Hand-over after the visit to a games-accessory distributor.

They want a wired arcade fight stick for people who play fighting games at home and at club evenings, on a table or on the lap. The left hand works a lever with a ball, the right hand eight action buttons, and the wrists rest on the front. Volume is 20,000 a year. Factory cost should stay under 55 euros.

**Functions:** eight lever directions; options, home, share, two stick-click and mode keys; four status lamps; clicking touchpad; 3.5 mm headset socket. USB, 5 V, 500 mA at most.

**Players fit their own parts:** 30 mm action and 24 mm options buttons of the snap-in type, levers on the usual 95 x 53 mm plate (four M4 screws, 84 x 40 mm apart), and 35 mm balls with M6 thread. No soldering for a swap.

**Targets**
- Footprint up to 530 x 320 mm; up to 70 mm high with the lever off.
- 3 to 4 kg. It must not slide when the ball is pushed with 10 N.
- At least 75 mm from lever to nearest action button, centre to centre.
- Lever: 1.5 to 4 N at the ball to make a direction. Buttons: stroke under 3.5 mm, force under 1 N.
- Abuse: 150 N sideways at the middle of the ball, 150 N leaning on the top, 50 N slaps on a button.
- At least 2.4 m of cable outside, all of it stowed in the case for travel.
- Stored in vans from -20 to +50 °C. A static shock from a carpet must not upset it.
- The top should feel like metal and not wear through. Black, with gold ball and buttons.

**The maker** moulds plastics and presses sheet metal. The largest press is 160 t. Assembly is by hand, and nobody on the line solders.

**Design reasoning**

## What the brief asks of the structure

The hard load is 150 N at the ball. The ball needs finger room under it, so its centre stands 38 mm above the panel and 45 mm above the pivot. That gives 150 x 45 = 6,750 N mm at the pivot. Leaning on the top and slapping buttons must reach the table without bending the playing surface. Cold storage matters because plastic shrinks more than metal: (90 - 12) x 10⁻⁶ x 40 K = 0.31 %.

## Design decisions

**1. A moulded case with a metal top and bottom.** A folded steel case would suit the press shop. It would then need six panel columns, nine bottom bosses, ten module bosses, the slotted ribs and a cable compartment as added pieces. One black ABS moulding carries them all, which serves the 55 euro aim. It is 477 x 283 mm with 3 mm walls. The wrist rest slopes at 38° over the front 48 mm.

**2. Two thin plates on top.** The top is 1.5 mm aluminium over 1.2 mm galvanised steel, clamped by the same six M5 screws.
- One 3 mm aluminium panel would weigh about 807 g, against 403 + 912 g for the pair. The product would drop from 3.47 to 2.96 kg, under the 3 kg floor. Nor could the lever's steel bracket be spot-welded to it.
- One 2 mm steel plate has about 2,490 mm of cut edge. At 400 N/mm² it takes 2,490 x 2 x 400 = 1.99 MN, or 203 t, in one stroke. The press has 160 t. The 1.2 mm support plate takes 124 t.

**3. Props under the hands.** The case has a deck under the plates, with windows for lever and buttons. Four hollow tubes prop it under the wrists and beside the buttons. They end on the bottom plate, directly above the pads, so a leaning hand presses on the table.

**4. Height set by the lever.** The pivot lies 7 mm below the panel's face and the shaft ends 40 mm below the pivot. With 6 mm clear, a 1 mm bottom plate and 2 mm pads, the panel stands 56 mm above the table. A hat-shaped steel bracket, spot-welded under the support plate, holds the standard lever plate at this height. Its M4 nuts are clinched in, so once ball and bottom plate are off, a lever comes out from below with four screws.

**5. A lever that centres by a tilting seat.** A half-ball pivot turns in a greased socket. Below it, a spring presses a 20 mm flanged seat flat against the lever body. Tilting rocks the seat on its rim and squeezes the spring. One spring therefore serves all directions.
- Preload is 0.5 N/mm x (21 - 12.5) = 4.25 N.
- The switches close at about 5.3°. The spring then has 4.7 N on an arm of about 11 mm, which is 1.2 N at the ball. The 1 N switch adds 24/45 of its force, 0.5 N. That makes 1.7 N before friction.
- The seat's bore has 0.06 mm of play over 11 mm, so the shaft stands upright within 0.3°.

**6. A square gate.** It stops straight travel at 7.5° and lets a diagonal reach about 10.5°. A round gate at 7.5° would give each axis only 7.5/√2 = 5.3° on a diagonal, just where a switch closes, so diagonals could drop out. At the straight stop a switch is pressed 2.15 of its 2.6 mm, so the gate takes the blow.

**7. A steel shaft, an ABS ball.** The shaft is free-cutting steel. Its weakest section is the 4.7 mm thread relief: 150 x 16.5 / 10.2 = 243 MPa, against about 400 MPa yield. The gate sees 150 x 45 / 32 = 210 N, shared by four posts of the glass-filled nylon body, at about 46 MPa, against some 110 MPa for the damp material. A solid brass ball would weigh 189 g on top of the lever and cost more, so the ball is two welded ABS shells with a threaded insert, metallised gold.

**8. Buttons that spare their switches.** Each housing's two tabs wedge under the panel, and the support plate's holes are 2.2 mm larger to clear them. After 3 mm the plunger lands on four pillars. The switch has 3.5 mm of travel. A 50 N slap on about 11 mm² of pillar is 4.4 MPa. Neighbouring buttons are 34.8 to 39.7 mm apart, which leaves 1.8 mm or more between the 33 mm rims.

**9. Room for shrinkage.** Plate screws sit in slots that point at the middle, with 1.1 mm of movement each way. Cold needs 248 x 0.31 % = 0.77 mm at the farthest screw. The steel plates have 1.2 mm of gap at each end. Mould scatter brings the shrinkage to 0.5 %, or 1.24 mm at that screw. The slots' 1.7 mm between centres must therefore become at least 2.0 mm, with dimples to suit, the panel's 0.5 mm gaps at front and rear 0.6 mm, and its 18 mm hole round the home key's bezel 18.7 mm.

**10. The cable inside.** Cleats outside would widen the case and let the cable snag. A compartment behind a latched door in the rear wall has roughly 200 cm³. Three metres of 4 mm cable need 3,000 x 4 x 4 = 48 cm³.

**11. Static.** One earth lead runs from a lever screw, and so from bracket and support plate. The panel lies on the support plate, but its anodised film insulates, and nothing in the model bridges it yet. A bared patch or toothed washer must do so, and that path is to be tested. Another runs from the bottom plate. Both go to the cable's shield.

## How the pieces are made

- **Shell:** injection moulded, with three slides for the openings in its walls. Ribs under the deck are 1.8 mm, 60 % of the wall. The sprue is drilled out of the deck, under the panel. About 1,100 cm² at 30 N/mm² needs some 340 t of clamping; the maker must confirm a moulding machine for that.
- **Door, key caps, sleeve:** moulded in black ABS, with draft.
- **Ball, housings, plungers:** moulded in ABS, then metallised under tinted lacquer.
- **Pivot, seat, actuator, gate:** moulded acetal, for sliding. The seat's bore is reamed.
- **Lever body:** moulded in glass-filled nylon, with switch pegs and gate posts in one piece.
- **Lever spring:** coiled, with closed ends.
- **Flat plates:** pierced and blanked. The panel is brushed, anodised and dyed black, as plain anodising would leave it silver and miss the black that the buyer wants; the bottom plate is dimpled to sink its screw heads, then powder coated.
- **Lever bracket:** progressive die, bends of one thickness inside.
- **Shaft:** turned from 9 mm bar, slotted, nickel plated.
- **Pads, dust washers:** steel-rule die.
- **Bought:** switches, dome switches, jack, touchpad, cable, light pipes, screws, inserts, clinch nuts, E-clip, earth tags. Boards arrive with switches and headers soldered; the line only plugs in leads.

## Order of assembly

1. Clinch the nuts and weld the bracket to the support plate.
2. Screw the mounting plate to the lever body. Grease and fit pivot and shaft, then seat, spring, actuator and E-clip from below. Add switch board and gate.
3. Clip switch and plunger into each housing.
4. Lay the panel on the support plate, click in the nine buttons, lay the inner dust washer on the lever and screw the lever to the bracket, with an earth tag under one screw.
5. Fit inserts, light pipes, home key, home and main boards, jack and touchpad in the shell.
6. Lower the panel and drive six screws.
7. Add sleeve, outer dust washer and ball. A slot in the shaft's lower end takes a screwdriver while the ball is tightened.
8. Turn the case over. Fit side keys and their board, cable and door, then the second earth tag. Plug in the leads, then fit bottom plate and pads.

## Check against the brief

| Target | Verdict |
|---|---|
| Cost under 55 euros | Not costed; to be priced at 20,000 a year before release. Choices 1 and 7 serve it |
| 530 x 320 mm, 70 mm high | Met: 479 x 283 mm over the side keys, 62.5 mm over the buttons |
| 3 to 4 kg | Met: 3.47 kg |
| No sliding at 10 N | To be tested; needs friction of 10/34 = 0.3 |
| Lever to button 75 mm | Met: 85 mm |
| Lever 1.5 to 4 N | To be tested; estimate 2.0 to 2.4 N greased, up to 3.5 N dry |
| Button under 3.5 mm, 1 N | Stroke met: 3 mm. Switch is 0.6 N; rubbing to be tested |
| 150 N on ball | To be tested; shaft and gate posts have margin |
| 150 N on top, 50 N slaps | To be tested |
| Cable 2.4 m, stowed | Length met: about 2.7 m outside. The compartment has the volume; stowing to be tested |
| -20 to +50 °C | Gaps and slots cover the cold itself; with mould scatter on top, the slots, the panel's front and rear gaps and its home key hole are too small: enlarge them (choice 9), then test |
| Static | To be tested, once the panel is earthed |
| USB, 500 mA | To be tested; planned for 100 mA |
| Players' own parts | Met for levers that reach up to 42 mm below their plate: standard holes, plate and thread; nine bottom screws give access, leads push on. Ask the buyer whether longer levers matter |
| Functions, metal top, colours | Metal top and colours met: case and panel are black, ball and buttons are gold. Deep scratches in the panel will show bright; wear of its film and of the gold's lacquer needs a rub test. Every function has its switch, socket or light pipe; LEDs, circuit and firmware aren't in the model yet, and are to be designed and tested |

**Weak spots still open:** the deep drafted ribs on the end walls reach 73 % of the wall near the deck, and the tubes, the cable compartment's walls, the ferrite's saddle and the side board's backing are thicker still. They fill well but may leave sink marks; where first mouldings show them, the roots must be thinned. The dust washers keep out dust, not drinks; the buyer must say if that will do. The lever grows stiffer as its grease goes, so a life test must show when to regrease.

design.py (build123d, millimetres) builds the pieces and their assembly, and ends with product, the parts list, where each made piece names the folder of its shop programs. Its other words: bodies: what moves as one, the first standing still; joins: how the copies of a body hold; joints: a tree, each at 0 in the pose drawn; after: joints that move first; holds_by: the pair that keeps a setting, or hand, or load; flexible: thin and springy; stops: copies that meet at the end of a range; followers: pushed along until they touch; springs: their two ends; cables: drawn only; order: each copy with the way it comes from, and how far; show: about six seconds of the product at work; seat: steadied by a rider; limbs: a latch, tab or flap that bends as part of its piece; carries: the load of its use; yearly: how many are made in a year; spec: the ratings, loads, sizes and flows of such a product. Part 1 of 2:

FILE: design.py
"""Wired arcade fight stick: moulded case, aluminium panel, eight-way lever, nine snap-in buttons."""
from math import atan2, cos, degrees, radians, sin, sqrt, tan

from build123d import *


# Case
CASE_W, CASE_FRONT, CASE_REAR, CASE_H, CASE_R = 477, -165, 118, 54, 2
SLOPE_Y, SLOPE = -117, 38  # where the wrist rest begins, and its angle
WALL, RIB, RIB_H, DRAFT, FINE_DRAFT, PLAY = 3, 1.8, 6, 1, 0.5, 0.2
PANEL_W, PANEL_D, PANEL_T, PANEL_R = 475, 226, 1.5, 1
SUPPORT_SIZE, SUPPORT_T, PLATE_R = (466, 225), 1.2, 3
# Frost and scatter shrink the shell by up to 0.5 % against its plates: gaps a side, and screw slots that point at the middle
END_GAP, EDGE_GAP, PANEL_GAP, SLOT_RUN = 1.2, 0.7, 0.5, 1.7
BOTTOM_T, DIMPLE_D, DIMPLE_H = 1, 9, 3
PAD_W, PAD_D, PAD_T, PAD_R = 186, 268, 2, 10
JACK_X, JACK_Z, JACK_D = -45.5, 15, 5  # nose of the 3.5 mm headset jack
SCREW_X, SCREW_Y, PANEL_SCREW_D = 212, 105, 5
PANEL_SCREWS = [(x, y) for y in (SCREW_Y, -SCREW_Y) for x in (-SCREW_X, 0, SCREW_X)]
FRONT_BOSSES = [(x, -150) for x in (-SCREW_X, 0, SCREW_X)]
BOTTOM_SCREWS = PANEL_SCREWS + FRONT_BOSSES
EARTH_AT, TAG_L, TAG_T = (0, -SCREW_Y), 14, 0.5  # the screw that clamps the bottom plate's earth tag
SPRUE_AT, SPRUE_HOLE = (0, -35), 8  # the sprue is drilled out of the deck
COLUMN_D, COLUMN_END, BOSS_D, PILOT = 12, 20, 7.6, 2.65
SMALL_BOSS_D, SMALL_PILOT, SMALL_HOLE = 6.2, 2.2, 3.2  # for 2.9 mm tapping screws
LEVER_WINDOW, BUTTON_WINDOW, BUTTON_WINDOW_AT = (104, 104), (138, 92), (66, 21)  # in the deck
TUBE_POSTS, TUBE_D, TUBE_WALL = [(-140, -85), (140, -85), (33, -23), (96, -23)], 14, 1.8  # prop the deck under wrists and buttons
INSERT_D, INSERT_L, PILOT_DEPTH = 6, 8, 11
REST_RIBS, REST_RIB_H = (-150, -80, 80, 150), 15
WALL_RIBS, WALL_RIB_SIZE = (-85, -50, -20, 20, 50, 85), (11, 2.2)  # from the outside of the end walls
DECK_RIBS_X, DECK_RIBS_Y = (-160, 160), (-105, -44)
BASE = PAD_T
TOP = BASE + CASE_H
DECK = TOP - PANEL_T - SUPPORT_T
CEILING = DECK - WALL
FLOOR = BASE + BOTTOM_T
CASE_Y, CASE_D = (CASE_FRONT + CASE_REAR) / 2, CASE_REAR - CASE_FRONT

# Cable compartment and its door
BAY_X, BAY_W, BAY_FRONT, BAY_WALL, LINTEL = 95, 140, 78, 3, 34
HINGE_Y, HINGE_D, HINGE_PIN, DOOR_T, DOOR_OPEN = 112.4, 4, 3.5, 2, 92
HINGE_Z = FLOOR + HINGE_D / 2 + PLAY
DOOR_W, DOOR_H = BAY_W - 1, LINTEL - HINGE_Z - 0.5
LATCH_W, LATCH_L, LATCH_T, LATCH_OPEN, LIP_T, LIP_H = 16, 18, 2, 7, 1.5, 2
LATCH_ROOT, LATCH_BEND = DOOR_H - 4.9, DOOR_H - 3.6
LATCH_HEAD, LATCH_BARB, FINGER_W, FINGER_H = 28, 1.2, 19, 15  # the barbs catch on both sides of a finger notch in the lintel
RELIEF_Y, RELIEF_NECK, CABLE_D = 96, 8, 4
FERRITE_AT, FERRITE_D, FERRITE_L = (-10, 72), 14, 24

# Buttons: panel hole, rim, plunger (the standard 30 mm and 24 mm snap-in types)
ACTION, OPTIONS = (30, 33, 24.4), (24, 27.5, 18)
ACTION_AT = [(17, 36), (50, 49), (84.5, 44.5), (118, 33), (13.5, -3.5), (46.5, 9.5), (81.5, 5), (116, -6.5)]
OPTIONS_AT = (194.5, 72.5)
RIM_H, PLUNGER_H, CROWN = 3, 6.5, 0.7
CUP_DEPTH, CUP_FLOOR, CROWN_T, STROKE, PLUNGER_PLAY, PLUNGER_DRAFT = 17, 2, 1.8, 3, 0.25, 0.75
TAB_W, TAB_T, TAB_ROOT, TAB_SLIT, TAB_ROOM, BARB = 7, 1.2, 15, 1.2, 1.1, 0.7
TAB_RAMP, TAB_GRIP = 25, 0.2  # the tab's sloped catch, and how far the panel's edge holds it bent
SKIRT, SKIRT_T, LEG_W, HOOK_Z, HOOK_H = 2.5, 1.2, 5, 11, 2
SKIRT_NOTCH, STOP_D, STOP_ANGLE = 2, 3, 60  # top of the notches behind the tabs; the pillars that the skirt lands on
SWITCH_W, SWITCH_H, SWITCH_FOOT, STEM_D, STEM_H, TERMINAL_PITCH, TERMINAL_L = 12, 9, (10, 8), 4.6, 3.5, 5, 9
SWITCH_RECESS = (5, 5, 3)  # round each of the switch's clips, which gives it length to bend

# Keys
HOME_AT, HOME_HOLE, BEZEL_D, HOME_D, HOME_PROUD = (-200, 78), 18, 16.5, 12, 3
SIDE_KEYS, SIDE_Z, SIDE_D, SIDE_PROUD = (-30, -10, 10, 30), 24, 9, 2.2  # share, L3, R3, mode
LAMP_Z, PIPE_D, PIPE_L = 33.5, 3, 7.5  # a lamp over each side key: platform, left stick, right stick, key lock
CAP_T, CAP_FLANGE, KEY_TRAVEL = 1.2, 1.3, 1
DOME_W, DOME_BODY, DOME_H, DOME_STEM, DOME_PINS = 8, 3.5, 5, 3.5, [(-3.25, 0), (3.25, 0)]
SIDE_X = CASE_W / 2 - WALL - (SIDE_Z + SIDE_D / 2 + CAP_FLANGE - BASE) * tan(radians(DRAFT))

# Boards and modules, with headers as (x, y, pins)
BOARD_T, BOARD_R = 1.6, 2
MAIN_AT, MAIN_SIZE, MAIN_HOLES, MAIN_Z = (65, -75), (104, 54), (94, 44), CEILING - 11
MAIN_HEADERS = {"lever": (-31, -21, 5), "rear row": (-12, -21, 8), "front row": (9, -21, 8), "options": (25, -21, 2), "home": (35, -21, 2),
                "jack": (-36, 21, 4), "touchpad": (-21, 21, 6), "side": (0, 21, 10), "usb": (22, 21, 5), "earth": (36, 21, 3)}
HEADER_PITCH, LEVER_PITCH, DOME_DRILL, MICRO_DRILL = 2, 2.5, 1, 1.3
HOME_SIZE, HOME_HOLES, HOME_HEADER = (36, 26), 26, (0, -8.5, 2)
HOME_Z = CEILING - CAP_T - DOME_H
SIDE_SIZE, SIDE_NOTCH, SIDE_HEADER = (112, 35), 4, (0, -12, 10)
SIDE_RIBS, SIDE_BACKING, SIDE_PLAY = WALL_RIBS[1:-1], 8, 0.1  # the slotted ribs that hold the side board, one beside each key
SIDE_BOARD_X = SIDE_X - CAP_T - DOME_H - BOARD_T
JACK_EAR_Y, JACK_HOLES = -152, 22
TOUCH_X, TOUCH_Z, TOUCH_SIZE, TOUCH_CLICK = -105, 27, (52, 24), 0.5
TOUCH_EAR_Y, TOUCH_EAR_Z, TOUCH_EAR_T, TOUCH_HOLES = 108, 39, 2, 68

# Lever; heights count from the centre of the pivot
LEVER_AT, LEVER_HOLE, BALL_D, BALL_H = (-69, 18), 24, 35, 38
SLEEVE_D = 11.1
WASHER_D, WASHER_HOLE, WASHER_T = 37.5, 11.8, 1  # the sheet's grain is left undrawn
PIVOT_DEPTH, THROW = 7, 7.5  # below the panel's face; degrees to the gate
BALL_WALL, BALL_SEAM, BALL_FLAT, BALL_INSERT = 3, 7, 16.5, 10  # a hollow ball of two welded shells
# Inside the lever
MOUNT_SIZE, MOUNT_T, MOUNT_HOLES, MOUNT_Z = (53, 95), 1.5, (40, 84), -4  # the standard lever plate
BRACKET_SIZE, BRACKET_WEB, BRACKET_T, BRACKET_WINDOW = (100, 100), 68, 1.2, 52
CLINCH_HOLE, LOCK_WASHER_T = 5.4, 0.5  # self-clinching M4 nut, DIN 137 washer
BODY_W, BODY_R, BODY_END, BODY_WALL, RING_D, RING_H, THROAT_D = 64, 4.5, 9.5, 2.2, 18.6, 2.8, 11.4
BODY_SCREWS, GATE_HOLES = (22, 4, 25), 55  # radius, count, first angle; pitch
PIVOT_R, PIVOT_TOP, PIVOT_END, BORE = 7.5, 1.2, 6, 7.1  # at full throw the pivot's rim stays under the inner dust washer
SHAFT_D, SHAFT_END, THREAD_D, THREAD_L, SLOT_W, SLOT_DEPTH = 9, 40, 6, 9.5, 1.2, 1.5
CLIP_GROOVE, CLIP_D, CLIP_T = 5, 11, 0.7  # DIN 6799 size 5
SEAT_D, SEAT_T, SEAT_HUB, SEAT_L = 20, 1.5, 9.6, 11
SEAT_BORE, SEAT_PLAY = 7, 0.06  # reamed: this fit keeps the shaft upright
SPRING_D, SPRING_WIRE, SPRING_COILS, SPRING_L, SPRING_FREE = 12, 0.8, 6, 12.5, 21
COLLAR_D, COLLAR_TOP, COLLAR_END, NOSE_D, NOSE_END = 16, 19, 25.5, 11, 35
MICRO_SIZE, MICRO_FACE, MICRO_END, MICRO_Z = (15.9, 27.8, 10.3), 11.9, 4.8, 22  # standard miniature microswitch
MICRO_HOLES, MICRO_PINS = [(25, -2), (14.7, 20.2)], [(29.8, 3), (29.8, 14)]
MICRO_BUTTON, MICRO_TRAVEL = 2.8, 2.6
GATE_TOP, GATE_T, LEVER_TAB, LEVER_HEADER = 31, 2.5, (22, 14), (0, -36, 5)
PIVOT_Z = TOP - PIVOT_DEPTH
BALL_Z = PIVOT_DEPTH + BALL_H
SHOULDER = BALL_Z - BALL_FLAT
BRACKET_H = DECK - PIVOT_Z - MOUNT_Z - MOUNT_T
LEVER_BOARD_Z = -MICRO_Z - MICRO_SIZE[2] / 2 - BOARD_T

UP, DOWN = (Align.CENTER, Align.CENTER, Align.MIN), (Align.CENTER, Align.CENTER, Align.MAX)


def lean(height, angle=FINE_DRAFT):
    return height * tan(radians(angle))


def pair(pitch, x=0, y=0):
    return [(x - pitch / 2, y), (x + pitch / 2, y)]


def grid(pitches, x=0, y=0):
    return [p for dy in (-1, 1) for p in pair(pitches[0], x, y + dy * pitches[1] / 2)]


def heading(x, y):
    return degrees(atan2(y, x))


def level(z):
    return Plane.XY.offset(z)


def turned(*points):
    """A solid of revolution about z from its (radius, height) outline."""
    with BuildPart(mode=Mode.PRIVATE) as body:
        with BuildSketch(Plane.XZ):
            Polygon(*points, align=None)
        revolve()
    return body.part


def ring(bore, d, height):
    return turned((bore / 2, 0), (d / 2, 0), (d / 2, height), (bore / 2, height))


def post(d, root, tip):
    """A drafted post or core pin between two heights, d across at its tip."""
    return turned((0, tip), (d / 2, tip), (d / 2 + lean(abs(root - tip)), root), (0, root))


# ---------------------------------------------------------------- case

REST = Plane((0, SLOPE_Y, TOP), x_dir=(1, 0, 0), z_dir=(0, -sin(radians(SLOPE)), cos(radians(SLOPE))))


def case_form(inset, top):
    """The drafted outside of the case, set in by inset."""
    with BuildPart(mode=Mode.PRIVATE) as form:
        with BuildSketch(level(BASE)):
            with Locations((0, CASE_Y)):
                Rectangle(CASE_W - 2 * inset, CASE_D - 2 * inset)
        extrude(amount=top - BASE, taper=DRAFT)
        split(bisect_by=REST.offset(-inset), keep=Keep.BOTTOM)
        if not inset:
            fillet([e for e in form.edges() if e.bounding_box().size.Z > 1], CASE_R)
    return form.part


def ribs(size, places, end):
    """Drafted ribs that hang from the deck down to end."""
    with BuildPart(mode=Mode.PRIVATE) as rib:
        with BuildSketch():
            Rectangle(*size)
        extrude(amount=CEILING + 2 - end, taper=FINE_DRAFT)
    return [Location((x, y, CEILING + 2), (180, 0, 0)) * rib.part for x, y in places]


def rest_ribs(places, end):
    """Drafted ribs that follow the underside of the wrist rest, cut off level at end."""
    with BuildPart(mode=Mode.PRIVATE) as rib:
        with BuildSketch(REST.offset(-WALL + 0.5)):
            Rectangle(RIB, PANEL_D)
        extrude(amount=-REST_RIB_H - 0.5, taper=DRAFT)
        split(bisect_by=level(end), keep=Keep.TOP)
    return [Pos(x, 0, 0) * rib.part for x in places]


def slot(at, along, width, height, length):
    """A drafted slot along "x" or "y", open at its foot; width counts at its closed end."""
    with BuildPart(mode=Mode.PRIVATE) as cut:
        with BuildSketch(Plane.YZ if along == "x" else Plane.XZ):
            Trapezoid(width + 2 * lean(height), height, 90 - FINE_DRAFT, align=(Align.CENTER, Align.MIN))
        extrude(amount=length / 2, both=True)
    return Location(at) * cut.part


def doorway(over=0):
    """The opening in the rear wall, with its finger notch."""
    return [slot((BAY_X, CASE_REAR - 1, BASE), "y", width + over, top - BASE + over, 2 * WALL) for width, top in ((BAY_W, LINTEL), (FINGER_W, LINTEL + FINGER_H))]


def wall_openings():
    """What the three slides of the shell's mould form: jack hole, side key and lamp holes, touchpad window."""
    reach = 40
    with BuildPart(mode=Mode.PRIVATE) as front:
        with BuildSketch(Plane.XZ.offset(-CASE_FRONT - WALL - 2)):
            with Locations((JACK_X, JACK_Z)):
                Circle(JACK_D / 2 + PLAY)
        extrude(amount=reach)
    with BuildPart(mode=Mode.PRIVATE) as side:
        with BuildSketch(Plane.YZ.offset(SIDE_X - 1)):
            with Locations([(y, SIDE_Z) for y in SIDE_KEYS]):
                Circle(SIDE_D / 2 + PLAY)
            with Locations([(y, LAMP_Z) for y in SIDE_KEYS]):
                Circle((PIPE_D + PLAY) / 2)
        extrude(amount=reach)
    with BuildPart(mode=Mode.PRIVATE) as rear:
        with BuildSketch(Plane.XZ.offset(WALL + 1 - CASE_REAR)):
            with Locations((TOUCH_X, TOUCH_Z)):
                RectangleRounded(TOUCH_SIZE[0] + 2 * PLAY, TOUCH_SIZE[1] + 2 * PLAY, 2)
        extrude(amount=-reach)
    return front.part, side.part, rear.part


# What is screwed under the deck: places, end of the bosses, thickness under the screw
SMALL_BOSSES = [(grid(MAIN_HOLES, *MAIN_AT), MAIN_Z, BOARD_T), (pair(HOME_HOLES, *HOME_AT), HOME_Z, BOARD_T),
                (pair(JACK_HOLES, JACK_X, JACK_EAR_Y), JACK_Z - JACK_D / 2, BOARD_T), (pair(TOUCH_HOLES, TOUCH_X, TOUCH_EAR_Y), TOUCH_EAR_Z, TOUCH_EAR_T)]


def make_shell():
    bay_ends = pair(BAY_W + BAY_WALL, BAY_X, (BAY_FRONT + CASE_REAR) / 2)
    boss_end = FLOOR + DIMPLE_H
    rib_table = [  # size in plan, places, lower end
        (WALL_RIB_SIZE, [at for y in WALL_RIBS for at in pair(CASE_W - WALL_RIB_SIZE[0], 0, y)], FLOOR),  # on the end walls
        ((SIDE_BACKING + BOARD_T, WALL), [(SIDE_BOARD_X + (BOARD_T - SIDE_BACKING) / 2, y) for y in SIDE_RIBS], FLOOR),  # behind the side board
        ((RIB, CASE_REAR - SCREW_Y), [(x, (CASE_REAR + SCREW_Y) / 2) for x, _ in FRONT_BOSSES], COLUMN_END + 1),  # ties of the rear columns
        ((RIB, BAY_FRONT + SCREW_Y + 1), [(x, (BAY_FRONT - SCREW_Y) / 2) for x in DECK_RIBS_X], CEILING - RIB_H),  # under the deck
        ((CASE_W, RIB), [(0, y) for y in DECK_RIBS_Y], CEILING - RIB_H),
        ((BAY_W + 2 * BAY_WALL, BAY_WALL), [(BAY_X, BAY_FRONT + BAY_WALL / 2)], FLOOR),  # cable compartment
        ((BAY_WALL, CASE_REAR - BAY_FRONT), bay_ends, FLOOR),
        ((8, RIB), pair(BAY_W - 6, BAY_X, HINGE_Y - RIB / 2 + 0.1), LINTEL - 8),  # the door's stops
        ((FERRITE_D + 10, WALL), [FERRITE_AT], FLOOR),  # the ferrite's saddle
    ]
    # The room inside, less all that hangs into it
    with BuildPart() as room:
        add(case_form(WALL, TOP - WALL - 1))
        with Locations((0, -PANEL_D / 2 - WALL, CEILING)):
            Box(CASE_W, CASE_D, WALL, align=(Align.CENTER, Align.MIN, Align.MIN), mode=Mode.SUBTRACT)
        for size, places, end in rib_table:
            add(ribs(size, places, end), mode=Mode.SUBTRACT)
        add(rest_ribs(REST_RIBS, FLOOR) + rest_ribs([x for x, _ in FRONT_BOSSES], boss_end + 1), mode=Mode.SUBTRACT)
        with Locations(TUBE_POSTS):
            taper, bore = lean(CEILING - FLOOR), TUBE_D / 2 - TUBE_WALL
            add(turned((bore, FLOOR), (TUBE_D / 2, FLOOR), (TUBE_D / 2 + taper, CEILING), (bore - taper, CEILING)), mode=Mode.SUBTRACT)
        with Locations(PANEL_SCREWS):
            add(post(COLUMN_D, DECK, COLUMN_END), mode=Mode.SUBTRACT)
        with Locations(BOTTOM_SCREWS):
            add(post(BOSS_D, COLUMN_END + 12, boss_end), mode=Mode.SUBTRACT)
        for places, end, _ in SMALL_BOSSES:
            with Locations(places):
                add(post(SMALL_BOSS_D, DECK, end), mode=Mode.SUBTRACT)
    with BuildPart() as shell:
        add(case_form(0, TOP))
        add(room.part, mode=Mode.SUBTRACT)
        # Seats of panel and support plate, and the home key's bezel
        with Locations((0, 0, TOP)):
            Box(CASE_W, PANEL_D + 2 * PANEL_GAP, PANEL_T, align=DOWN, mode=Mode.SUBTRACT)
            Box(SUPPORT_SIZE[0] + 2 * END_GAP, PANEL_D + 2 * PANEL_GAP, TOP - DECK, align=DOWN, mode=Mode.SUBTRACT)
        with Locations((*HOME_AT, DECK)):
            Cylinder(BEZEL_D / 2, TOP - DECK, align=UP)
        with Locations(HOME_AT):
            add(post(HOME_D + 2 * PLAY, TOP, CEILING), mode=Mode.SUBTRACT)
        with BuildSketch(level(CEILING)):
            with Locations(LEVER_AT):
                RectangleRounded(*LEVER_WINDOW, 4)
            with Locations(BUTTON_WINDOW_AT):
                RectangleRounded(*BUTTON_WINDOW, 14)
            with Locations(OPTIONS_AT):
                Circle(OPTIONS[0] / 2 + 4)
            with Locations(SPRUE_AT):
                Circle(SPRUE_HOLE / 2)
            with Locations(TUBE_POSTS):
                Circle(TUBE_D / 2 + 2, mode=Mode.SUBTRACT)
        extrude(amount=WALL, mode=Mode.SUBTRACT)
        # Seats for the M5 inserts, cored on down the columns, and pilots for tapping screws
        seat, web = INSERT_D / 2, COLUMN_END + 2.5
        with Locations(PANEL_SCREWS):
            add(turned((0, DECK), (seat, DECK), (seat, DECK - INSERT_L - 1), (seat - 0.3, web), (0, web)), mode=Mode.SUBTRACT)
            add(post(PILOT, boss_end, COLUMN_END), mode=Mode.SUBTRACT)
        with Locations(FRONT_BOSSES):
            add(post(PILOT, boss_end, COLUMN_END + 7), mode=Mode.SUBTRACT)
        for places, end, _ in SMALL_BOSSES:
            with Locations(places):
                add(post(SMALL_PILOT, end, min(end + PILOT_DEPTH, DECK)), mode=Mode.SUBTRACT)
        with Locations((*EARTH_AT, boss_end)):  # this boss is shorter by the earth tag
            Cylinder(BOSS_D, TAG_T, align=UP, mode=Mode.SUBTRACT)
        # Slots for door, finger, hinge pins, strain relief, ferrite and side board
        add(doorway(), mode=Mode.SUBTRACT)
        add(slot((BAY_X, HINGE_Y, FLOOR), "x", HINGE_D + 2 * PLAY, HINGE_D + 2 * PLAY, BAY_W + 10), mode=Mode.SUBTRACT)
        add(slot((bay_ends[0][0], RELIEF_Y, FLOOR), "x", RELIEF_NECK + PLAY, RELIEF_NECK + PLAY, 10), mode=Mode.SUBTRACT)
        add(slot((*FERRITE_AT, FLOOR), "y", FERRITE_D + 2 * PLAY, FERRITE_D + 2 * PLAY, 2 * WALL), mode=Mode.SUBTRACT)
        add(slot((SIDE_BOARD_X + BOARD_T / 2, 0, FLOOR), "y", BOARD_T + SIDE_PLAY, SIDE_SIZE[1] - SIDE_NOTCH + PLAY, SIDE_SIZE[0]), mode=Mode.SUBTRACT)
        add(wall_openings(), mode=Mode.SUBTRACT)
    return shell.part


def panel_holes(over=0):
    """The holes that panel and support plate share: (diameter, places)."""
    return [(ACTION[0] + over, ACTION_AT), (OPTIONS[0] + over, [OPTIONS_AT]), (LEVER_HOLE, [LEVER_AT]), (HOME_HOLE + over, [HOME_AT])]


BOTTOM_SIZE = (CASE_W - 2 * WALL - 2 * END_GAP, CASE_D - 2 * WALL - 2 * EDGE_GAP)
DIMPLES = [(x, y - CASE_Y) for x, y in BOTTOM_SCREWS]
PANEL_SLOTS, BOTTOM_SLOTS = (PANEL_SCREW_D + 0.5, PANEL_SCREWS), (4, DIMPLES)  # width, places


def screw_slots(width, places):
    with BuildSketch(mode=Mode.PRIVATE) as slots:
        for at in places:
            with Locations(at):
                SlotCenterToCenter(SLOT_RUN, width, rotation=heading(*at))
    return slots.sketch

def pierced_plate(width, depth, thickness, radius, holes, slots=None):
    with BuildPart() as plate:
        with BuildSketch():
            RectangleRounded(width, depth, radius)
            for d, places in holes:
                with Locations(places):
                    Circle(d / 2, mode=Mode.SUBTRACT)
            if slots:
                add(screw_slots(*slots), mode=Mode.SUBTRACT)
        extrude(amount=thickness)
    return plate.part

def make_top_panel():
    return pierced_plate(PANEL_W, PANEL_D, PANEL_T, PANEL_R, panel_holes(), PANEL_SLOTS)


def make_support_plate():
    return pierced_plate(*SUPPORT_SIZE, SUPPORT_T, PLATE_R, panel_holes(2 * TAB_ROOM), PANEL_SLOTS)


def make_bottom_plate():
    with BuildPart() as plate:
        add(pierced_plate(*BOTTOM_SIZE, BOTTOM_T, PLATE_R, []))
        with Locations([(x, y, BOTTOM_T) for x, y in DIMPLES]):
            Cone(DIMPLE_D / 2 + DIMPLE_H, DIMPLE_D / 2, DIMPLE_H, align=UP)
        with Locations(DIMPLES):
            Cone(DIMPLE_D / 2 + DIMPLE_H, DIMPLE_D / 2, DIMPLE_H, align=UP, mode=Mode.SUBTRACT)
        extrude(screw_slots(*BOTTOM_SLOTS), amount=BOTTOM_T + DIMPLE_H, mode=Mode.SUBTRACT)
    return plate.part


def make_pad():
    return pierced_plate(PAD_W, PAD_D, PAD_T, PAD_R, [])


LATCH_CATCH = CASE_REAR - WALL - lean(LINTEL - BASE, DRAFT) - HINGE_Y - 2 * PLAY


def latch_outline():
    """The U-shaped latch from the side, (y, z) from the hinge: its outside up to the finger lip, its inside, and a barb. Pressed down, it stops on the door's edge."""
    ramp, tip, crest = LATCH_CATCH - 5, LATCH_CATCH + WALL, LINTEL - HINGE_Z + LATCH_BARB
    outside = [(0, LATCH_ROOT - LATCH_T), (-LATCH_L, LATCH_BEND - 1 - LATCH_T), (-LATCH_L, LATCH_BEND + 1 + LATCH_T), (ramp, DOOR_H - 0.3),
               (tip - LIP_T, DOOR_H), (tip - LIP_T, DOOR_H + LIP_H), (tip, DOOR_H + LIP_H - 0.1)]
    inside = [(tip, DOOR_H - 0.1 - LATCH_T), (ramp, DOOR_H - 0.3 - LATCH_T), (LATCH_T - LATCH_L, LATCH_BEND + 1),
              (LATCH_T - LATCH_L, LATCH_BEND - 1), (0, LATCH_ROOT)]
    barb = [outside[3], (LATCH_CATCH - 0.5, crest), (LATCH_CATCH, crest), (LATCH_CATCH, DOOR_H), (tip, DOOR_H - 0.1), *inside[:2]]
    return outside, inside, barb


def latch_part(outline, width):
    """An outline of the latch, drafted both ways from its width at the door's inner face."""
    end = width / 2 - lean(LATCH_L + 1, DRAFT)
    with BuildPart(mode=Mode.PRIVATE) as part:
        with BuildSketch(Plane.YZ):
            Polygon(*outline, align=None)
        extrude(amount=width, both=True)
        with BuildSketch():
            Polygon((end, -LATCH_L - 1), (width / 2, 0), (end, LATCH_L + 1), (-end, LATCH_L + 1), (-width / 2, 0), (-end, -LATCH_L - 1), align=None)
        extrude(amount=2 * DOOR_H, mode=Mode.INTERSECT)
    return part.part


def make_cable_door():
    """Origin on the hinge axis; +y is outside."""
    outside, inside, barb = latch_outline()
    with BuildPart() as door:
        with BuildSketch(Plane.XZ):
            with Locations((0, DOOR_H)):
                Rectangle(DOOR_W, DOOR_H + 0.8, align=(Align.CENTER, Align.MAX))
            with Locations((0, LATCH_ROOT)):
                Rectangle(LATCH_HEAD + 3, DOOR_H, align=(Align.CENTER, Align.MIN), mode=Mode.SUBTRACT)
            with Locations((-DOOR_W / 3, DOOR_H)):  # the cable leaves here
                SlotOverall(4 * CABLE_D, CABLE_D + 2, rotation=90, mode=Mode.SUBTRACT)
        extrude(amount=-DOOR_T)
        with Locations(pair(DOOR_W)):
            Cylinder(HINGE_D / 2, 2 * HINGE_PIN, rotation=(0, 90, 0))
        add(latch_part(barb, LATCH_HEAD))
        with BuildSketch(Plane.YZ):  # the barb is left out in the middle, where the fingertip lies
            Polygon(*outside[3:6], (outside[3][0], outside[5][1]), align=None)
        extrude(amount=LATCH_W / 2 + 0.5, both=True, mode=Mode.SUBTRACT)
        add(latch_part(outside + inside, LATCH_W))
    return door.part


# ---------------------------------------------------------------- buttons and keys

def cup_bore(size, z):
    """Radius of a housing's bore at height z."""
    return size[2] / 2 + PLUNGER_PLAY + lean(z + CUP_DEPTH)


def make_button_housing(size=ACTION):
    """Origin on the panel's face."""
    body, rim, bottom = size[0] / 2 - 0.15, size[1] / 2, -CUP_DEPTH - CUP_FLOOR
    lip, foot, tooth = cup_bore(size, RIM_H), cup_bore(size, -CUP_DEPTH), size[0] / 2 + BARB
    catch = -PANEL_T - lean(BARB - TAB_GRIP, TAB_RAMP)
    tip = catch + lean(2 * BARB, TAB_RAMP)
    with BuildPart() as housing:
        with BuildSketch(Plane.XZ):
            with BuildLine():
                Polyline((lip + 0.8, RIM_H), (0, RIM_H), (0, bottom), (body + lean(bottom, DRAFT), bottom), (body, 0), (rim, 0), (rim, 0.6))
                RadiusArc((rim, 0.6), (lip + 0.8, RIM_H), -4)
            make_face()
        revolve()
        # Two snap tabs, each in a window of the wall, wedge under the panel and draw the rim down
        Box(size[1] + 1, TAB_W + 2 * TAB_SLIT, TAB_ROOT, align=DOWN, mode=Mode.SUBTRACT)
        with BuildPart():
            add(turned((0, -TAB_ROOT), (lip + TAB_T, -TAB_ROOT), (lip + TAB_T - 0.1, catch - 6), (tooth, catch - 0.6), (tooth, catch),
                       (tooth - 2 * BARB, tip), (0, tip)))
            Box(size[1], TAB_W, 2 * CUP_DEPTH, mode=Mode.INTERSECT)
        add(post(2 * foot, RIM_H, -CUP_DEPTH), mode=Mode.SUBTRACT)
        # Four pillars end the stroke before the switch bottoms
        with Locations(grid((2 * foot * cos(radians(STOP_ANGLE)), 2 * foot * sin(radians(STOP_ANGLE))))):
            add(post(STOP_D, -CUP_DEPTH, -SKIRT - STROKE))
        with PolarLocations(size[2] / 2 + 2, 2, 90):  # slots for the plunger's hooks
            add(slot((0, 0, bottom), "x", LEG_W + 3 * PLAY, -bottom - HOOK_Z, 5), mode=Mode.SUBTRACT)
        with Locations((0, 0, bottom)):
            Box(SWITCH_FOOT[0] + PLAY, SWITCH_FOOT[1] + PLAY, CUP_FLOOR, align=UP, mode=Mode.SUBTRACT)
    return housing.part


STEM_TOP = SWITCH_H + STEM_H - CUP_DEPTH


def make_plunger(size=ACTION):
    r, edge, end = size[2] / 2, PLUNGER_H - CROWN, -HOOK_Z - HOOK_H
    top, leg, hook = r - lean(edge, PLUNGER_DRAFT), r + lean(HOOK_Z, PLUNGER_DRAFT), cup_bore(size, -HOOK_Z) + BARB
    under, tube = PLUNGER_H - CROWN_T, STEM_D / 2
    with BuildPart() as plunger:
        with BuildSketch(Plane.XZ) as section:
            with BuildLine():
                crown = TangentArc((0, PLUNGER_H), (top, edge), tangent=(1, 0))
                Polyline(crown @ 1, (leg, -HOOK_Z), (hook, -HOOK_Z), (hook, -HOOK_Z - 0.4), (leg - 0.3, end), (leg - SKIRT_T, end),
                         (top - SKIRT_T, under - 0.5), (tube + 0.1, under), (tube, STEM_TOP), (tube - 1, STEM_TOP), (tube - 1.1, under), (0, under), crown @ 0)
            make_face()
            fillet(section.vertices().sort_by_distance((r, edge))[0], 0.9)
        revolve()
        with BuildSketch(Plane.XZ):  # two legs remain below the skirt
            Polygon((LEG_W / 2 + lean(end + SKIRT), end), (size[1], end), (size[1], -SKIRT), (LEG_W / 2, -SKIRT), align=None)
            mirror(about=Plane.YZ)
        extrude(amount=size[1], both=True, mode=Mode.SUBTRACT)
        with PolarLocations(r, 2):  # notches give the housing's tabs room to bend, with the plunger up or down
            add(slot((0, 0, -SKIRT), "x", TAB_W + 1, SKIRT + SKIRT_NOTCH, 6), mode=Mode.SUBTRACT)
    return plunger.part


def make_options_housing():
    return make_button_housing(OPTIONS)


def make_options_plunger():
    return make_plunger(OPTIONS)


def key_cap(d, height):
    """Origin on the face of the flange that meets the shell."""
    r = d / 2
    with BuildPart() as cap:
        add(turned((0, height), (r - lean(height), height), (r, 0), (r + CAP_FLANGE, 0), (r + CAP_FLANGE, -CAP_T), (r - CAP_T, -CAP_T),
                   (r - CAP_T - lean(height), height - CAP_T), (0, height - CAP_T)))
        fillet(cap.edges().sort_by(Axis.Z)[-1], 1)
        add(post(2, height - CAP_T, -CAP_T))
    return cap.part


def make_home_cap():
    return key_cap(HOME_D, TOP + HOME_PROUD - CEILING)


def make_side_cap():
    return key_cap(SIDE_D, WALL + SIDE_PROUD)


# ---------------------------------------------------------------- lever

def make_lever_bracket():
    """A hat section, pierced for four clinch nuts; origin under its web."""
    with BuildPart() as bracket:
        with BuildSketch(Plane.XZ):
            with BuildLine():
                low, high, wall = BRACKET_T / 2, BRACKET_H - BRACKET_T / 2, (BRACKET_WEB - BRACKET_T) / 2
                FilletPolyline((-BRACKET_SIZE[0] / 2, high), (-wall, high), (-wall, low), (wall, low), (wall, high), (BRACKET_SIZE[0] / 2, high), radius=1.5 * BRACKET_T)
            trace(line_width=BRACKET_T)
        extrude(amount=BRACKET_SIZE[1] / 2, both=True)
        Hole(BRACKET_WINDOW / 2)
        with Locations(grid(MOUNT_HOLES)):
            Hole(CLINCH_HOLE / 2)
    return bracket.part


def mount_holes():
    return [(RING_D + 1, [(0, 0)]), (4.5, grid(MOUNT_HOLES)), (SMALL_HOLE, [(p.position.X, p.position.Y) for p in PolarLocations(*BODY_SCREWS)])]


def make_mounting_plate():
    return pierced_plate(*MOUNT_SIZE, MOUNT_T, PLATE_R, mount_holes())


def pinwheel(points):
    """The points of one microswitch, for all four."""
    return [p for x, y in points for p in ((x, y), (-y, x), (-x, -y), (y, -x))]


def make_lever_body():
    under, floor, socket, boss = -BODY_END, BODY_WALL - BODY_END, PIVOT_R + PLAY / 2, SMALL_BOSS_D / 2
    switch_top, board_top = MICRO_SIZE[2] / 2 - MICRO_Z, LEVER_BOARD_Z + BOARD_T
    with BuildPart() as body:
        with BuildSketch(level(under)):
            RectangleRounded(BODY_W, BODY_W, BODY_R)
        extrude(amount=MOUNT_Z - under, taper=DRAFT)
        with BuildSketch(level(floor)):
            RectangleRounded(BODY_W - 2 * BODY_WALL - 0.4, BODY_W - 2 * BODY_WALL - 0.4, BODY_R - BODY_WALL)
        extrude(amount=MOUNT_Z - floor, taper=-DRAFT, mode=Mode.SUBTRACT)
        with Locations((0, 0, floor)):
            Cone(RING_D / 2 + lean(RING_H - floor), RING_D / 2, RING_H - floor, align=UP)
        with PolarLocations(*BODY_SCREWS):
            add(turned((0, MOUNT_Z), (boss, MOUNT_Z), (boss + 0.1, under), (boss, under - 4.8), (0, under - 4.8)))
            add(post(SMALL_PILOT, MOUNT_Z, under - 3.3), mode=Mode.SUBTRACT)
        # Socket of the pivot
        with BuildSketch(Plane.XZ):
            with BuildLine():
                throat = (THROAT_D / 2, -sqrt(socket ** 2 - (THROAT_D / 2) ** 2))
                Polyline((socket, 0), (socket + 0.1, RING_H), (0, RING_H), (0, under), (THROAT_D / 2 - 0.05, under), throat)
                RadiusArc(throat, (socket, 0), -socket)
            make_face()
        revolve(mode=Mode.SUBTRACT)
        # Pegs for the microswitches, bosses for board and gate
        with Locations(pinwheel(MICRO_HOLES)):
            add([post(4, under, switch_top), post(2.8, switch_top, switch_top - 5)])
        with Locations(grid((GATE_HOLES, GATE_HOLES))):
            add(post(SMALL_BOSS_D, under, board_top))
            add([post(SMALL_PILOT, board_top, board_top + 10.5), post(2.8, floor, board_top + 12)], mode=Mode.SUBTRACT)
    return body.part


def make_pivot():
    with BuildPart() as pivot:
        Sphere(PIVOT_R)
        split(bisect_by=level(PIVOT_TOP), keep=Keep.BOTTOM)
        split(bisect_by=level(-PIVOT_END), keep=Keep.TOP)
        add(post(BORE, PIVOT_TOP, -PIVOT_END), mode=Mode.SUBTRACT)
    return pivot.part


STEM_R, GROOVE_W, RELIEF_D, RELIEF_W, CHAMFER = (SEAT_BORE - SEAT_PLAY) / 2, CLIP_T + 0.1, 4.7, 2, 0.4


def make_shaft():
    """M6 at the top for the ball, a groove for the E-clip at the bottom."""
    top, groove = SHOULDER + THREAD_L, -NOSE_END + GROOVE_W - CLIP_T
    with BuildPart() as shaft:
        add(turned((0, -SHAFT_END), (STEM_R - CHAMFER, -SHAFT_END), (STEM_R, CHAMFER - SHAFT_END), (STEM_R, PIVOT_TOP), (SHAFT_D / 2, PIVOT_TOP),
                   (SHAFT_D / 2, SHOULDER), (RELIEF_D / 2, SHOULDER), (RELIEF_D / 2, SHOULDER + RELIEF_W), (THREAD_D / 2, SHOULDER + RELIEF_W),
                   (THREAD_D / 2, top - 0.7), (THREAD_D / 2 - 0.7, top), (0, top)))
        add(turned((CLIP_GROOVE / 2, groove), (STEM_R, groove), (STEM_R, groove - GROOVE_W), (CLIP_GROOVE / 2, groove - GROOVE_W)), mode=Mode.SUBTRACT)
        with Locations((0, 0, -SHAFT_END)):  # screwdriver slot
            Box(SHAFT_D, SLOT_W, SLOT_DEPTH, align=UP, mode=Mode.SUBTRACT)
    return shaft.part


def make_sleeve():
    top, bore = SHOULDER - PLAY, (SHAFT_D + PLAY) / 2
    taper = lean(top - PIVOT_TOP)
    return turned((bore, PIVOT_TOP), (SLEEVE_D / 2, PIVOT_TOP), (SLEEVE_D / 2 + taper, top), (bore + taper, top))


def make_dust_washer():
    return ring(WASHER_HOLE, WASHER_D, WASHER_T)


def make_spring_seat():
    """Origin on the face that bears on the lever body; its hub stops the actuator when the ball is pulled up."""
    return turned((SEAT_BORE / 2, 0), (SEAT_D / 2, 0), (SEAT_D / 2, -SEAT_T), (SEAT_HUB / 2 + lean(SEAT_L), -SEAT_T), (SEAT_HUB / 2, -SEAT_L), (SEAT_BORE / 2, -SEAT_L))


SPRING_Z, SEAT_TRAVEL = -BODY_END - SEAT_T - SPRING_L, SEAT_T + SPRING_L - SEAT_L


def make_spring():
    return ring(SPRING_D - 2 * SPRING_WIRE, SPRING_D, SPRING_L)


def make_actuator():
    """Its collar cups the spring and presses the switches; its nose stops on the gate."""
    cup, collar, nose = SPRING_D / 2 + 0.3, COLLAR_D / 2, NOSE_D / 2
    return turned((BORE / 2, -NOSE_END), (nose, -NOSE_END), (nose + lean(NOSE_END - COLLAR_END), -COLLAR_END), (collar, -COLLAR_END),
                  (collar + lean(COLLAR_END - COLLAR_TOP), -COLLAR_TOP), (cup + 0.1, -COLLAR_TOP), (cup, SPRING_Z), (BORE / 2 + lean(NOSE_END + SPRING_Z), SPRING_Z))


def make_gate():
    """The square opening's sides lie along the actuator's nose at full throw."""
    t, bottom = radians(THROW), -GATE_TOP - GATE_T
    nose_x, nose_z = NOSE_D / 2 * cos(t) + NOSE_END * sin(t), NOSE_D / 2 * sin(t) - NOSE_END * cos(t)
    opening = 2 * (nose_x - lean(bottom - nose_z, THROW - FINE_DRAFT))
    with BuildPart() as gate:
        with BuildSketch(level(bottom)):
            RectangleRounded(BODY_W, BODY_W, BODY_R)
        extrude(amount=GATE_T)
        with BuildSketch(level(bottom)):
            RectangleRounded(opening, opening, 4)
        extrude(amount=GATE_T, taper=THROW - FINE_DRAFT, mode=Mode.SUBTRACT)
        with Locations([(x, y, -GATE_TOP) for x, y in grid((GATE_HOLES, GATE_HOLES))]):
            Cylinder(SMALL_BOSS_D / 2, GATE_TOP + LEVER_BOARD_Z, align=UP)
            Hole(SMALL_HOLE / 2)
    return gate.part


BALL_R, BALL_INSIDE = BALL_D / 2, BALL_D / 2 - BALL_WALL


def make_ball_top():
    """Origin at the centre of the ball."""
    with BuildPart() as ball:
        Sphere(BALL_R)
        split(bisect_by=level(-BALL_SEAM), keep=Keep.TOP)
        Sphere(BALL_INSIDE, mode=Mode.SUBTRACT)
        Cone(BALL_INSIDE + lean(BALL_SEAM, DRAFT), BALL_INSIDE, BALL_SEAM, align=DOWN, mode=Mode.SUBTRACT)
    return ball.part


def make_ball_base():
    mouth = sqrt(BALL_INSIDE ** 2 - BALL_SEAM ** 2)
    with BuildPart() as base:
        Sphere(BALL_R)
        Sphere(BALL_INSIDE, mode=Mode.SUBTRACT)
        split(bisect_by=level(-BALL_SEAM), keep=Keep.BOTTOM)
        split(bisect_by=level(-BALL_FLAT), keep=Keep.TOP)
        add(turned((mouth, -BALL_SEAM), (BALL_INSIDE, -BALL_SEAM), (BALL_INSIDE - 0.1, 2.5 - BALL_SEAM), (mouth + 0.1, 2.5 - BALL_SEAM)))  # locating lip
        add(post(12.6, -BALL_INSIDE - 0.5, BALL_INSERT + 2 - BALL_FLAT))
        with Locations((0, 0, -BALL_FLAT)):  # moulded round the M6 insert
            Cylinder((THREAD_D + 1) / 2, BALL_INSERT, align=UP, mode=Mode.SUBTRACT)
    return base.part


# ---------------------------------------------------------------- bare boards

def make_main_board():
    return pierced_plate(*MAIN_SIZE, BOARD_T, BOARD_R, [(SMALL_HOLE, grid(MAIN_HOLES))])


def make_home_board():
    return pierced_plate(*HOME_SIZE, BOARD_T, BOARD_R, [(SMALL_HOLE, pair(HOME_HOLES)), (DOME_DRILL, DOME_PINS)])


SIDE_KEY_Y = SIDE_Z - FLOOR - SIDE_SIZE[1] / 2


def make_side_board():
    with BuildPart() as board:
        add(pierced_plate(*SIDE_SIZE, BOARD_T, BOARD_R, [(DOME_DRILL, [(x + dx, SIDE_KEY_Y) for x in SIDE_KEYS for dx, _ in DOME_PINS])]))
        with BuildSketch():  # notches that straddle four ribs of the shell
            with Locations([(x, SIDE_SIZE[1] / 2) for x in SIDE_RIBS]):
                RectangleRounded(WALL + PLAY, 2 * SIDE_NOTCH, 0.5)
        extrude(amount=BOARD_T, mode=Mode.SUBTRACT)
    return board.part


def make_lever_board():
    with BuildPart() as board:
        with BuildSketch() as outline:
            Rectangle(BODY_W, BODY_W)
            with Locations((0, -BODY_W / 2)):
                Rectangle(*LEVER_TAB, align=(Align.CENTER, Align.MAX))
            fillet(outline.vertices(), BOARD_R)
        extrude(amount=BOARD_T)
        Hole(LEVER_HOLE / 2)
        with Locations(grid((GATE_HOLES, GATE_HOLES))):
            Hole(SMALL_HOLE / 2)
        with Locations(pinwheel(MICRO_PINS)):
            Hole(MICRO_DRILL / 2)
    return board.part


# ---------------------------------------------------------------- bought parts

def make_button_head_screw():
    """ISO 7380 M5 x 10."""
    with BuildPart() as screw:
        with BuildSketch(Plane.XZ):
            with BuildLine():
                Polyline((1.9, 2.75), (0, 2.75), (0, -10), (2.5, -10), (2.5, 0), (4.75, 0), (4.75, 0.4))
                RadiusArc((4.75, 0.4), (1.9, 2.75), -5)
            make_face()
        revolve()
        with BuildSketch(level(2.75)):
            RegularPolygon(1.5, 6, major_radius=False)
        extrude(amount=-1.8, mode=Mode.SUBTRACT)
    return screw.part


def make_pan_screw(d, length, head_d, head_h, point=0):
    """Cross-recessed; tapping screws have a point."""
    with BuildPart() as screw:
        add(turned((0, -length), (0.3 if point else d / 2 - 0.4, -length), (d / 2, (point or 0.4) - length), (d / 2, 0), (head_d / 2, 0),
                   (head_d / 2, head_h / 2), (head_d / 3, head_h), (0, head_h)))
        with Locations((0, 0, head_h)):
            for turn in (0, 90):
                Box(d, d / 4, head_h / 2, rotation=(0, 0, turn), align=DOWN, mode=Mode.SUBTRACT)
    return screw.part


def make_insert(d, length):
    return turned((d / 2, 0), (d / 2 + 0.5, 0), (d / 2 + 0.5, -length), (d / 2, -length))

def make_clinch_nut():
    """M4; origin on the sheet's face."""
    return turned((2, -0.9), (CLINCH_HOLE / 2, -0.9), (CLINCH_HOLE / 2, 0), (3.95, 0), (3.95, 2), (2, 2))

def make_earth_tag():
    """A toothed M4 tag, which bites through zinc and paint; its tail points to +x."""
    with BuildPart() as tag:
        with BuildSketch():
            Circle(4.5)
            Rectangle(TAG_L, 4, align=(Align.MIN, Align.CENTER))
            Circle(4.3 / 2, mode=Mode.SUBTRACT)
        extrude(amount=TAG_T)
    return tag.part


def make_light_pipe():
    """Origin under its head."""
    r = PIPE_D / 2
    return turned((0, -PIPE_L), (r, -PIPE_L), (r, 0), (r + 0.5, 0), (r, 0.5), (0, 0.5))


def make_e_clip():
    with BuildPart() as clip:
        with BuildSketch():
            Circle(CLIP_D / 2)
            Circle(CLIP_GROOVE / 2, mode=Mode.SUBTRACT)
            Polygon((0, -2), (CLIP_D / 2, -2.6), (CLIP_D / 2, 2.6), (0, 2), align=None, mode=Mode.SUBTRACT)
        extrude(amount=CLIP_T)
    return clip.part


MICRO_KNOB = (2.8, 4.2)


def make_microswitch():
    """In its place on the +x side of the lever; its spring and contacts are inside."""
    with BuildPart() as switch:
        with Locations((MICRO_FACE, -MICRO_END, -MICRO_Z)):
            Box(*MICRO_SIZE, align=(Align.MIN, Align.MIN, Align.CENTER))
        with Locations((MICRO_FACE, 0, -MICRO_Z)):
            Box(2 + MICRO_TRAVEL, *(s + 0.1 for s in MICRO_KNOB), align=(Align.MIN, Align.CENTER, Align.CENTER), mode=Mode.SUBTRACT)
        with Locations([(x, y, -MICRO_Z) for x, y in MICRO_HOLES]):
            Hole(3.1 / 2)
        with Locations([(x, y, -MICRO_Z) for x, y in MICRO_PINS]):  # angled board terminals
            Box(3, 0.8, 0.8, align=(Align.MAX, Align.CENTER, Align.CENTER))
            Cylinder(0.5, -MICRO_Z - LEVER_BOARD_Z + 1.2, align=DOWN)
    return switch.part


def make_microswitch_button():
    with BuildPart() as button:
        with Locations((MICRO_FACE - MICRO_BUTTON, 0, -MICRO_Z)):
            Box(MICRO_BUTTON + 2, *MICRO_KNOB, align=(Align.MIN, Align.CENTER, Align.CENTER))
    return button.part


TERMINAL_END = -CUP_DEPTH - CUP_FLOOR - TERMINAL_L


def make_button_switch():
    """In its place in a housing, with two 2.8 x 0.5 push-on terminals; its return spring is inside, and its stem can sink flush."""
    under, arm, root = -CUP_DEPTH - CUP_FLOOR - PLAY / 2, SWITCH_FOOT[0] / 2, SWITCH_RECESS[2] - CUP_DEPTH
    with BuildPart() as switch:
        with Locations((0, 0, -CUP_DEPTH)):
            Box(SWITCH_W, SWITCH_W, SWITCH_H, align=UP)
            Box(SWITCH_FOOT[0] - 3, SWITCH_FOOT[1], CUP_FLOOR + 2, align=DOWN)
        with Locations([(x, y, -CUP_DEPTH) for x, y in pair(SWITCH_W)]):
            Box(*SWITCH_RECESS, align=UP, mode=Mode.SUBTRACT)
        with BuildSketch(Plane.XZ):  # two clips
            Polygon((arm - 0.8, root), (arm - 0.8, under - 2), (arm - 0.2, under - 2), (arm + 0.5, under), (arm, under), (arm, root), align=None)
            mirror(about=Plane.YZ)
        extrude(amount=2, both=True)
        with Locations([(x, y, TERMINAL_END) for x, y in pair(TERMINAL_PITCH)]):
            Box(0.5, 2.8, TERMINAL_L, align=UP)
        with Locations((0, 0, SWITCH_H - CUP_DEPTH)):
            Cylinder(STEM_D / 2 + 0.05, 3 + STEM_H, align=DOWN, mode=Mode.SUBTRACT)
    return switch.part


def make_switch_stem():
    return turned((0, STEM_TOP), (STEM_D / 2, STEM_TOP), (STEM_D / 2, STEM_TOP - STEM_H - 3), (0, STEM_TOP - STEM_H - 3))


def make_dome_switch():
    """Origin on the board's face."""
    with BuildPart() as switch:
        Box(DOME_W, DOME_W, DOME_BODY, align=UP)
        with Locations((0, 0, 0.5)):
            Cylinder(DOME_STEM / 2 + 0.05, DOME_BODY, align=UP, mode=Mode.SUBTRACT)
        with Locations(DOME_PINS):
            Cylinder(0.35, BOARD_T + 1.2, align=DOWN)
    return switch.part


def make_dome_stem():
    return turned((0, DOME_H), (DOME_STEM / 2 - 0.5, DOME_H), (DOME_STEM / 2, DOME_H - 0.5), (DOME_STEM / 2, 0.5 + KEY_TRAVEL), (0, 0.5 + KEY_TRAVEL))


def make_headset_jack():
    """A four-pole 3.5 mm socket on its carrier; origin on the axis, between the screw holes."""
    mouth = CASE_FRONT - JACK_EAR_Y
    with BuildPart() as jack:
        with Locations((0, 0, -JACK_D / 2)):
            add(pierced_plate(JACK_HOLES + 8, 14, BOARD_T, 2, [(SMALL_HOLE, pair(JACK_HOLES))]).moved(Location((0, 0, -BOARD_T))))
            Box(10, 14, JACK_D, align=UP)
        with BuildSketch(Plane.XZ):
            Circle(JACK_D / 2 - 0.1)
        extrude(amount=-mouth)
        with BuildSketch(Plane.XZ.offset(-mouth)):
            Circle(3.6 / 2)
        extrude(amount=-14, mode=Mode.SUBTRACT)
    return jack.part


TOUCH_FACE = CASE_REAR - WALL - lean(CEILING - BASE, DRAFT) - TOUCH_EAR_Y


def make_touchpad():
    """The module's frame, with the click switch and its spring inside; origin between the screw holes, on the face of its ears."""
    with BuildPart() as pad:
        with BuildSketch(Plane.XZ.offset(-TOUCH_FACE)):
            with Locations((0, TOUCH_Z - TOUCH_EAR_Z)):
                RectangleRounded(TOUCH_SIZE[0] + 4, TOUCH_SIZE[1] + 4, 2)
        extrude(amount=5)
        with BuildSketch(Plane.XZ.offset(-TOUCH_FACE)):
            with Locations((0, TOUCH_Z - TOUCH_EAR_Z)):
                RectangleRounded(TOUCH_SIZE[0] + PLAY, TOUCH_SIZE[1] + PLAY, 2)
        extrude(amount=1 + TOUCH_CLICK, mode=Mode.SUBTRACT)
        with Locations((0, 0, -TOUCH_EAR_T)):
            add(pierced_plate(TOUCH_HOLES + 8, 10, TOUCH_EAR_T, 2, [(SMALL_HOLE, pair(TOUCH_HOLES))]))
    return pad.part


def make_touchpad_face():
    """In its place in the frame."""
    with BuildPart() as face:
        with BuildSketch(Plane.XZ.offset(1 - TOUCH_FACE)):
            with Locations((0, TOUCH_Z - TOUCH_EAR_Z)):
                RectangleRounded(*TOUCH_SIZE, 2)
        extrude(amount=-1 - WALL)
    return face.part


def make_strain_relief():
    """Origin on the cable's axis in the middle of the wall; the tail points to +x."""
    with BuildPart() as relief:
        Box(BAY_WALL + 4, RELIEF_NECK, RELIEF_NECK)
        with Locations([(x, 0, 1) for x, _ in pair(BAY_WALL + 2)]):
            Box(2.4, RELIEF_NECK + 4, RELIEF_NECK + 2)
        with Locations(Location((BAY_WALL, 0, 0), (0, 90, 0))):
            Cone(3.6, 2.8, 16, align=UP)
            Hole(CABLE_D / 2)
    return relief.part


def make_ferrite():
    return Pos(0, 0, -FERRITE_L / 2) * ring(CABLE_D, FERRITE_D, FERRITE_L)


def make_usb_plug():
    """USB Type-A, pointing to +x; origin where the cable enters."""
    with BuildPart() as plug:
        with BuildSketch(Plane.YZ):
            RectangleRounded(16, 8, 2)
        extrude(amount=24)
        with BuildSketch(Plane.YZ.offset(24)):
            Rectangle(12, 4.5)
            with Locations((0, 0.9)):
                Rectangle(11.4, 2, mode=Mode.SUBTRACT)
        extrude(amount=12)
    return plug.part


# ---------------------------------------------------------------- assembly

FLIP = Rot(180, 0, 0)
LEVER = Location((*LEVER_AT, PIVOT_Z))
MOUNT = LEVER * Pos(0, 0, MOUNT_Z)
BUTTONS = [Location((x, y, TOP)) for x, y in ACTION_AT + [OPTIONS_AT]]
MAIN = Location((*MAIN_AT, MAIN_Z)) * FLIP
HOME = Location((*HOME_AT, HOME_Z - BOARD_T))
SIDE = Location((SIDE_BOARD_X, 0, FLOOR + SIDE_SIZE[1] / 2)) * Plane.YZ.location
DOMES = [HOME * Pos(0, 0, BOARD_T)] + [SIDE * Pos(x, SIDE_KEY_Y, BOARD_T) for x in SIDE_KEYS]
JACK, TOUCHPAD = Location((JACK_X, JACK_EAR_Y, JACK_Z)), Location((TOUCH_X, TOUCH_EAR_Y, TOUCH_EAR_Z))
RELIEF = Location((BAY_X - (BAY_W + BAY_WALL) / 2, RELIEF_Y, FLOOR + RELIEF_NECK / 2))
FERRITE, PLUG = Location((*FERRITE_AT, FLOOR + FERRITE_D / 2), (90, 0, 0)), Location((BAY_X + 10, RELIEF_Y, FLOOR + 4))
DOOR = Location((BAY_X, HINGE_Y, HINGE_Z))
PIPES = [Location((CASE_W / 2 - lean(LAMP_Z - PIPE_D / 2 - 0.5 - BASE, DRAFT), y, LAMP_Z), (0, 90, 0)) for y in SIDE_KEYS]
MOUNT_SCREWS = [MOUNT * Pos(x, y, -LOCK_WASHER_T) for x, y in grid(MOUNT_HOLES)]
TAGS = [MOUNT_SCREWS[1], Location((*EARTH_AT, FLOOR + DIMPLE_H))]  # the first takes the place of a spring washer
BOARD_SCREWS = [(x, y, end - thickness) for places, end, thickness in SMALL_BOSSES for x, y in places]

if __name__ == "__main__":
    housing, plunger, switch, stem = make_button_housing(), make_plunger(), make_button_switch(), make_switch_stem()
    micro, micro_button, dome, dome_stem = make_microswitch(), make_microswitch_button(), make_dome_switch(), make_dome_stem()
    washer, pad, side_cap, insert, panel_screw = make_dust_washer(), make_pad(), make_side_cap(), make_insert(PANEL_SCREW_D, INSERT_L), make_button_head_screw()
    short_screw, gate_screw = make_pan_screw(2.9, 9.5, 5.5, 2.4, 2.3), make_pan_screw(2.9, 16, 5.5, 2.4, 2.3)
    bottom_screw, mount_screw = make_pan_screw(3.5, 13, 6.6, 2.9, 2.8), make_pan_screw(4, 8, 8, 3.1)
    clinch_nut, lock_washer, tag, pipe = make_clinch_nut(), ring(4.3, 9, LOCK_WASHER_T), make_earth_tag(), make_light_pipe()
    assembly = Compound(children=[
        Location((0, 0, 0)) * make_shell(),  # Shell-1
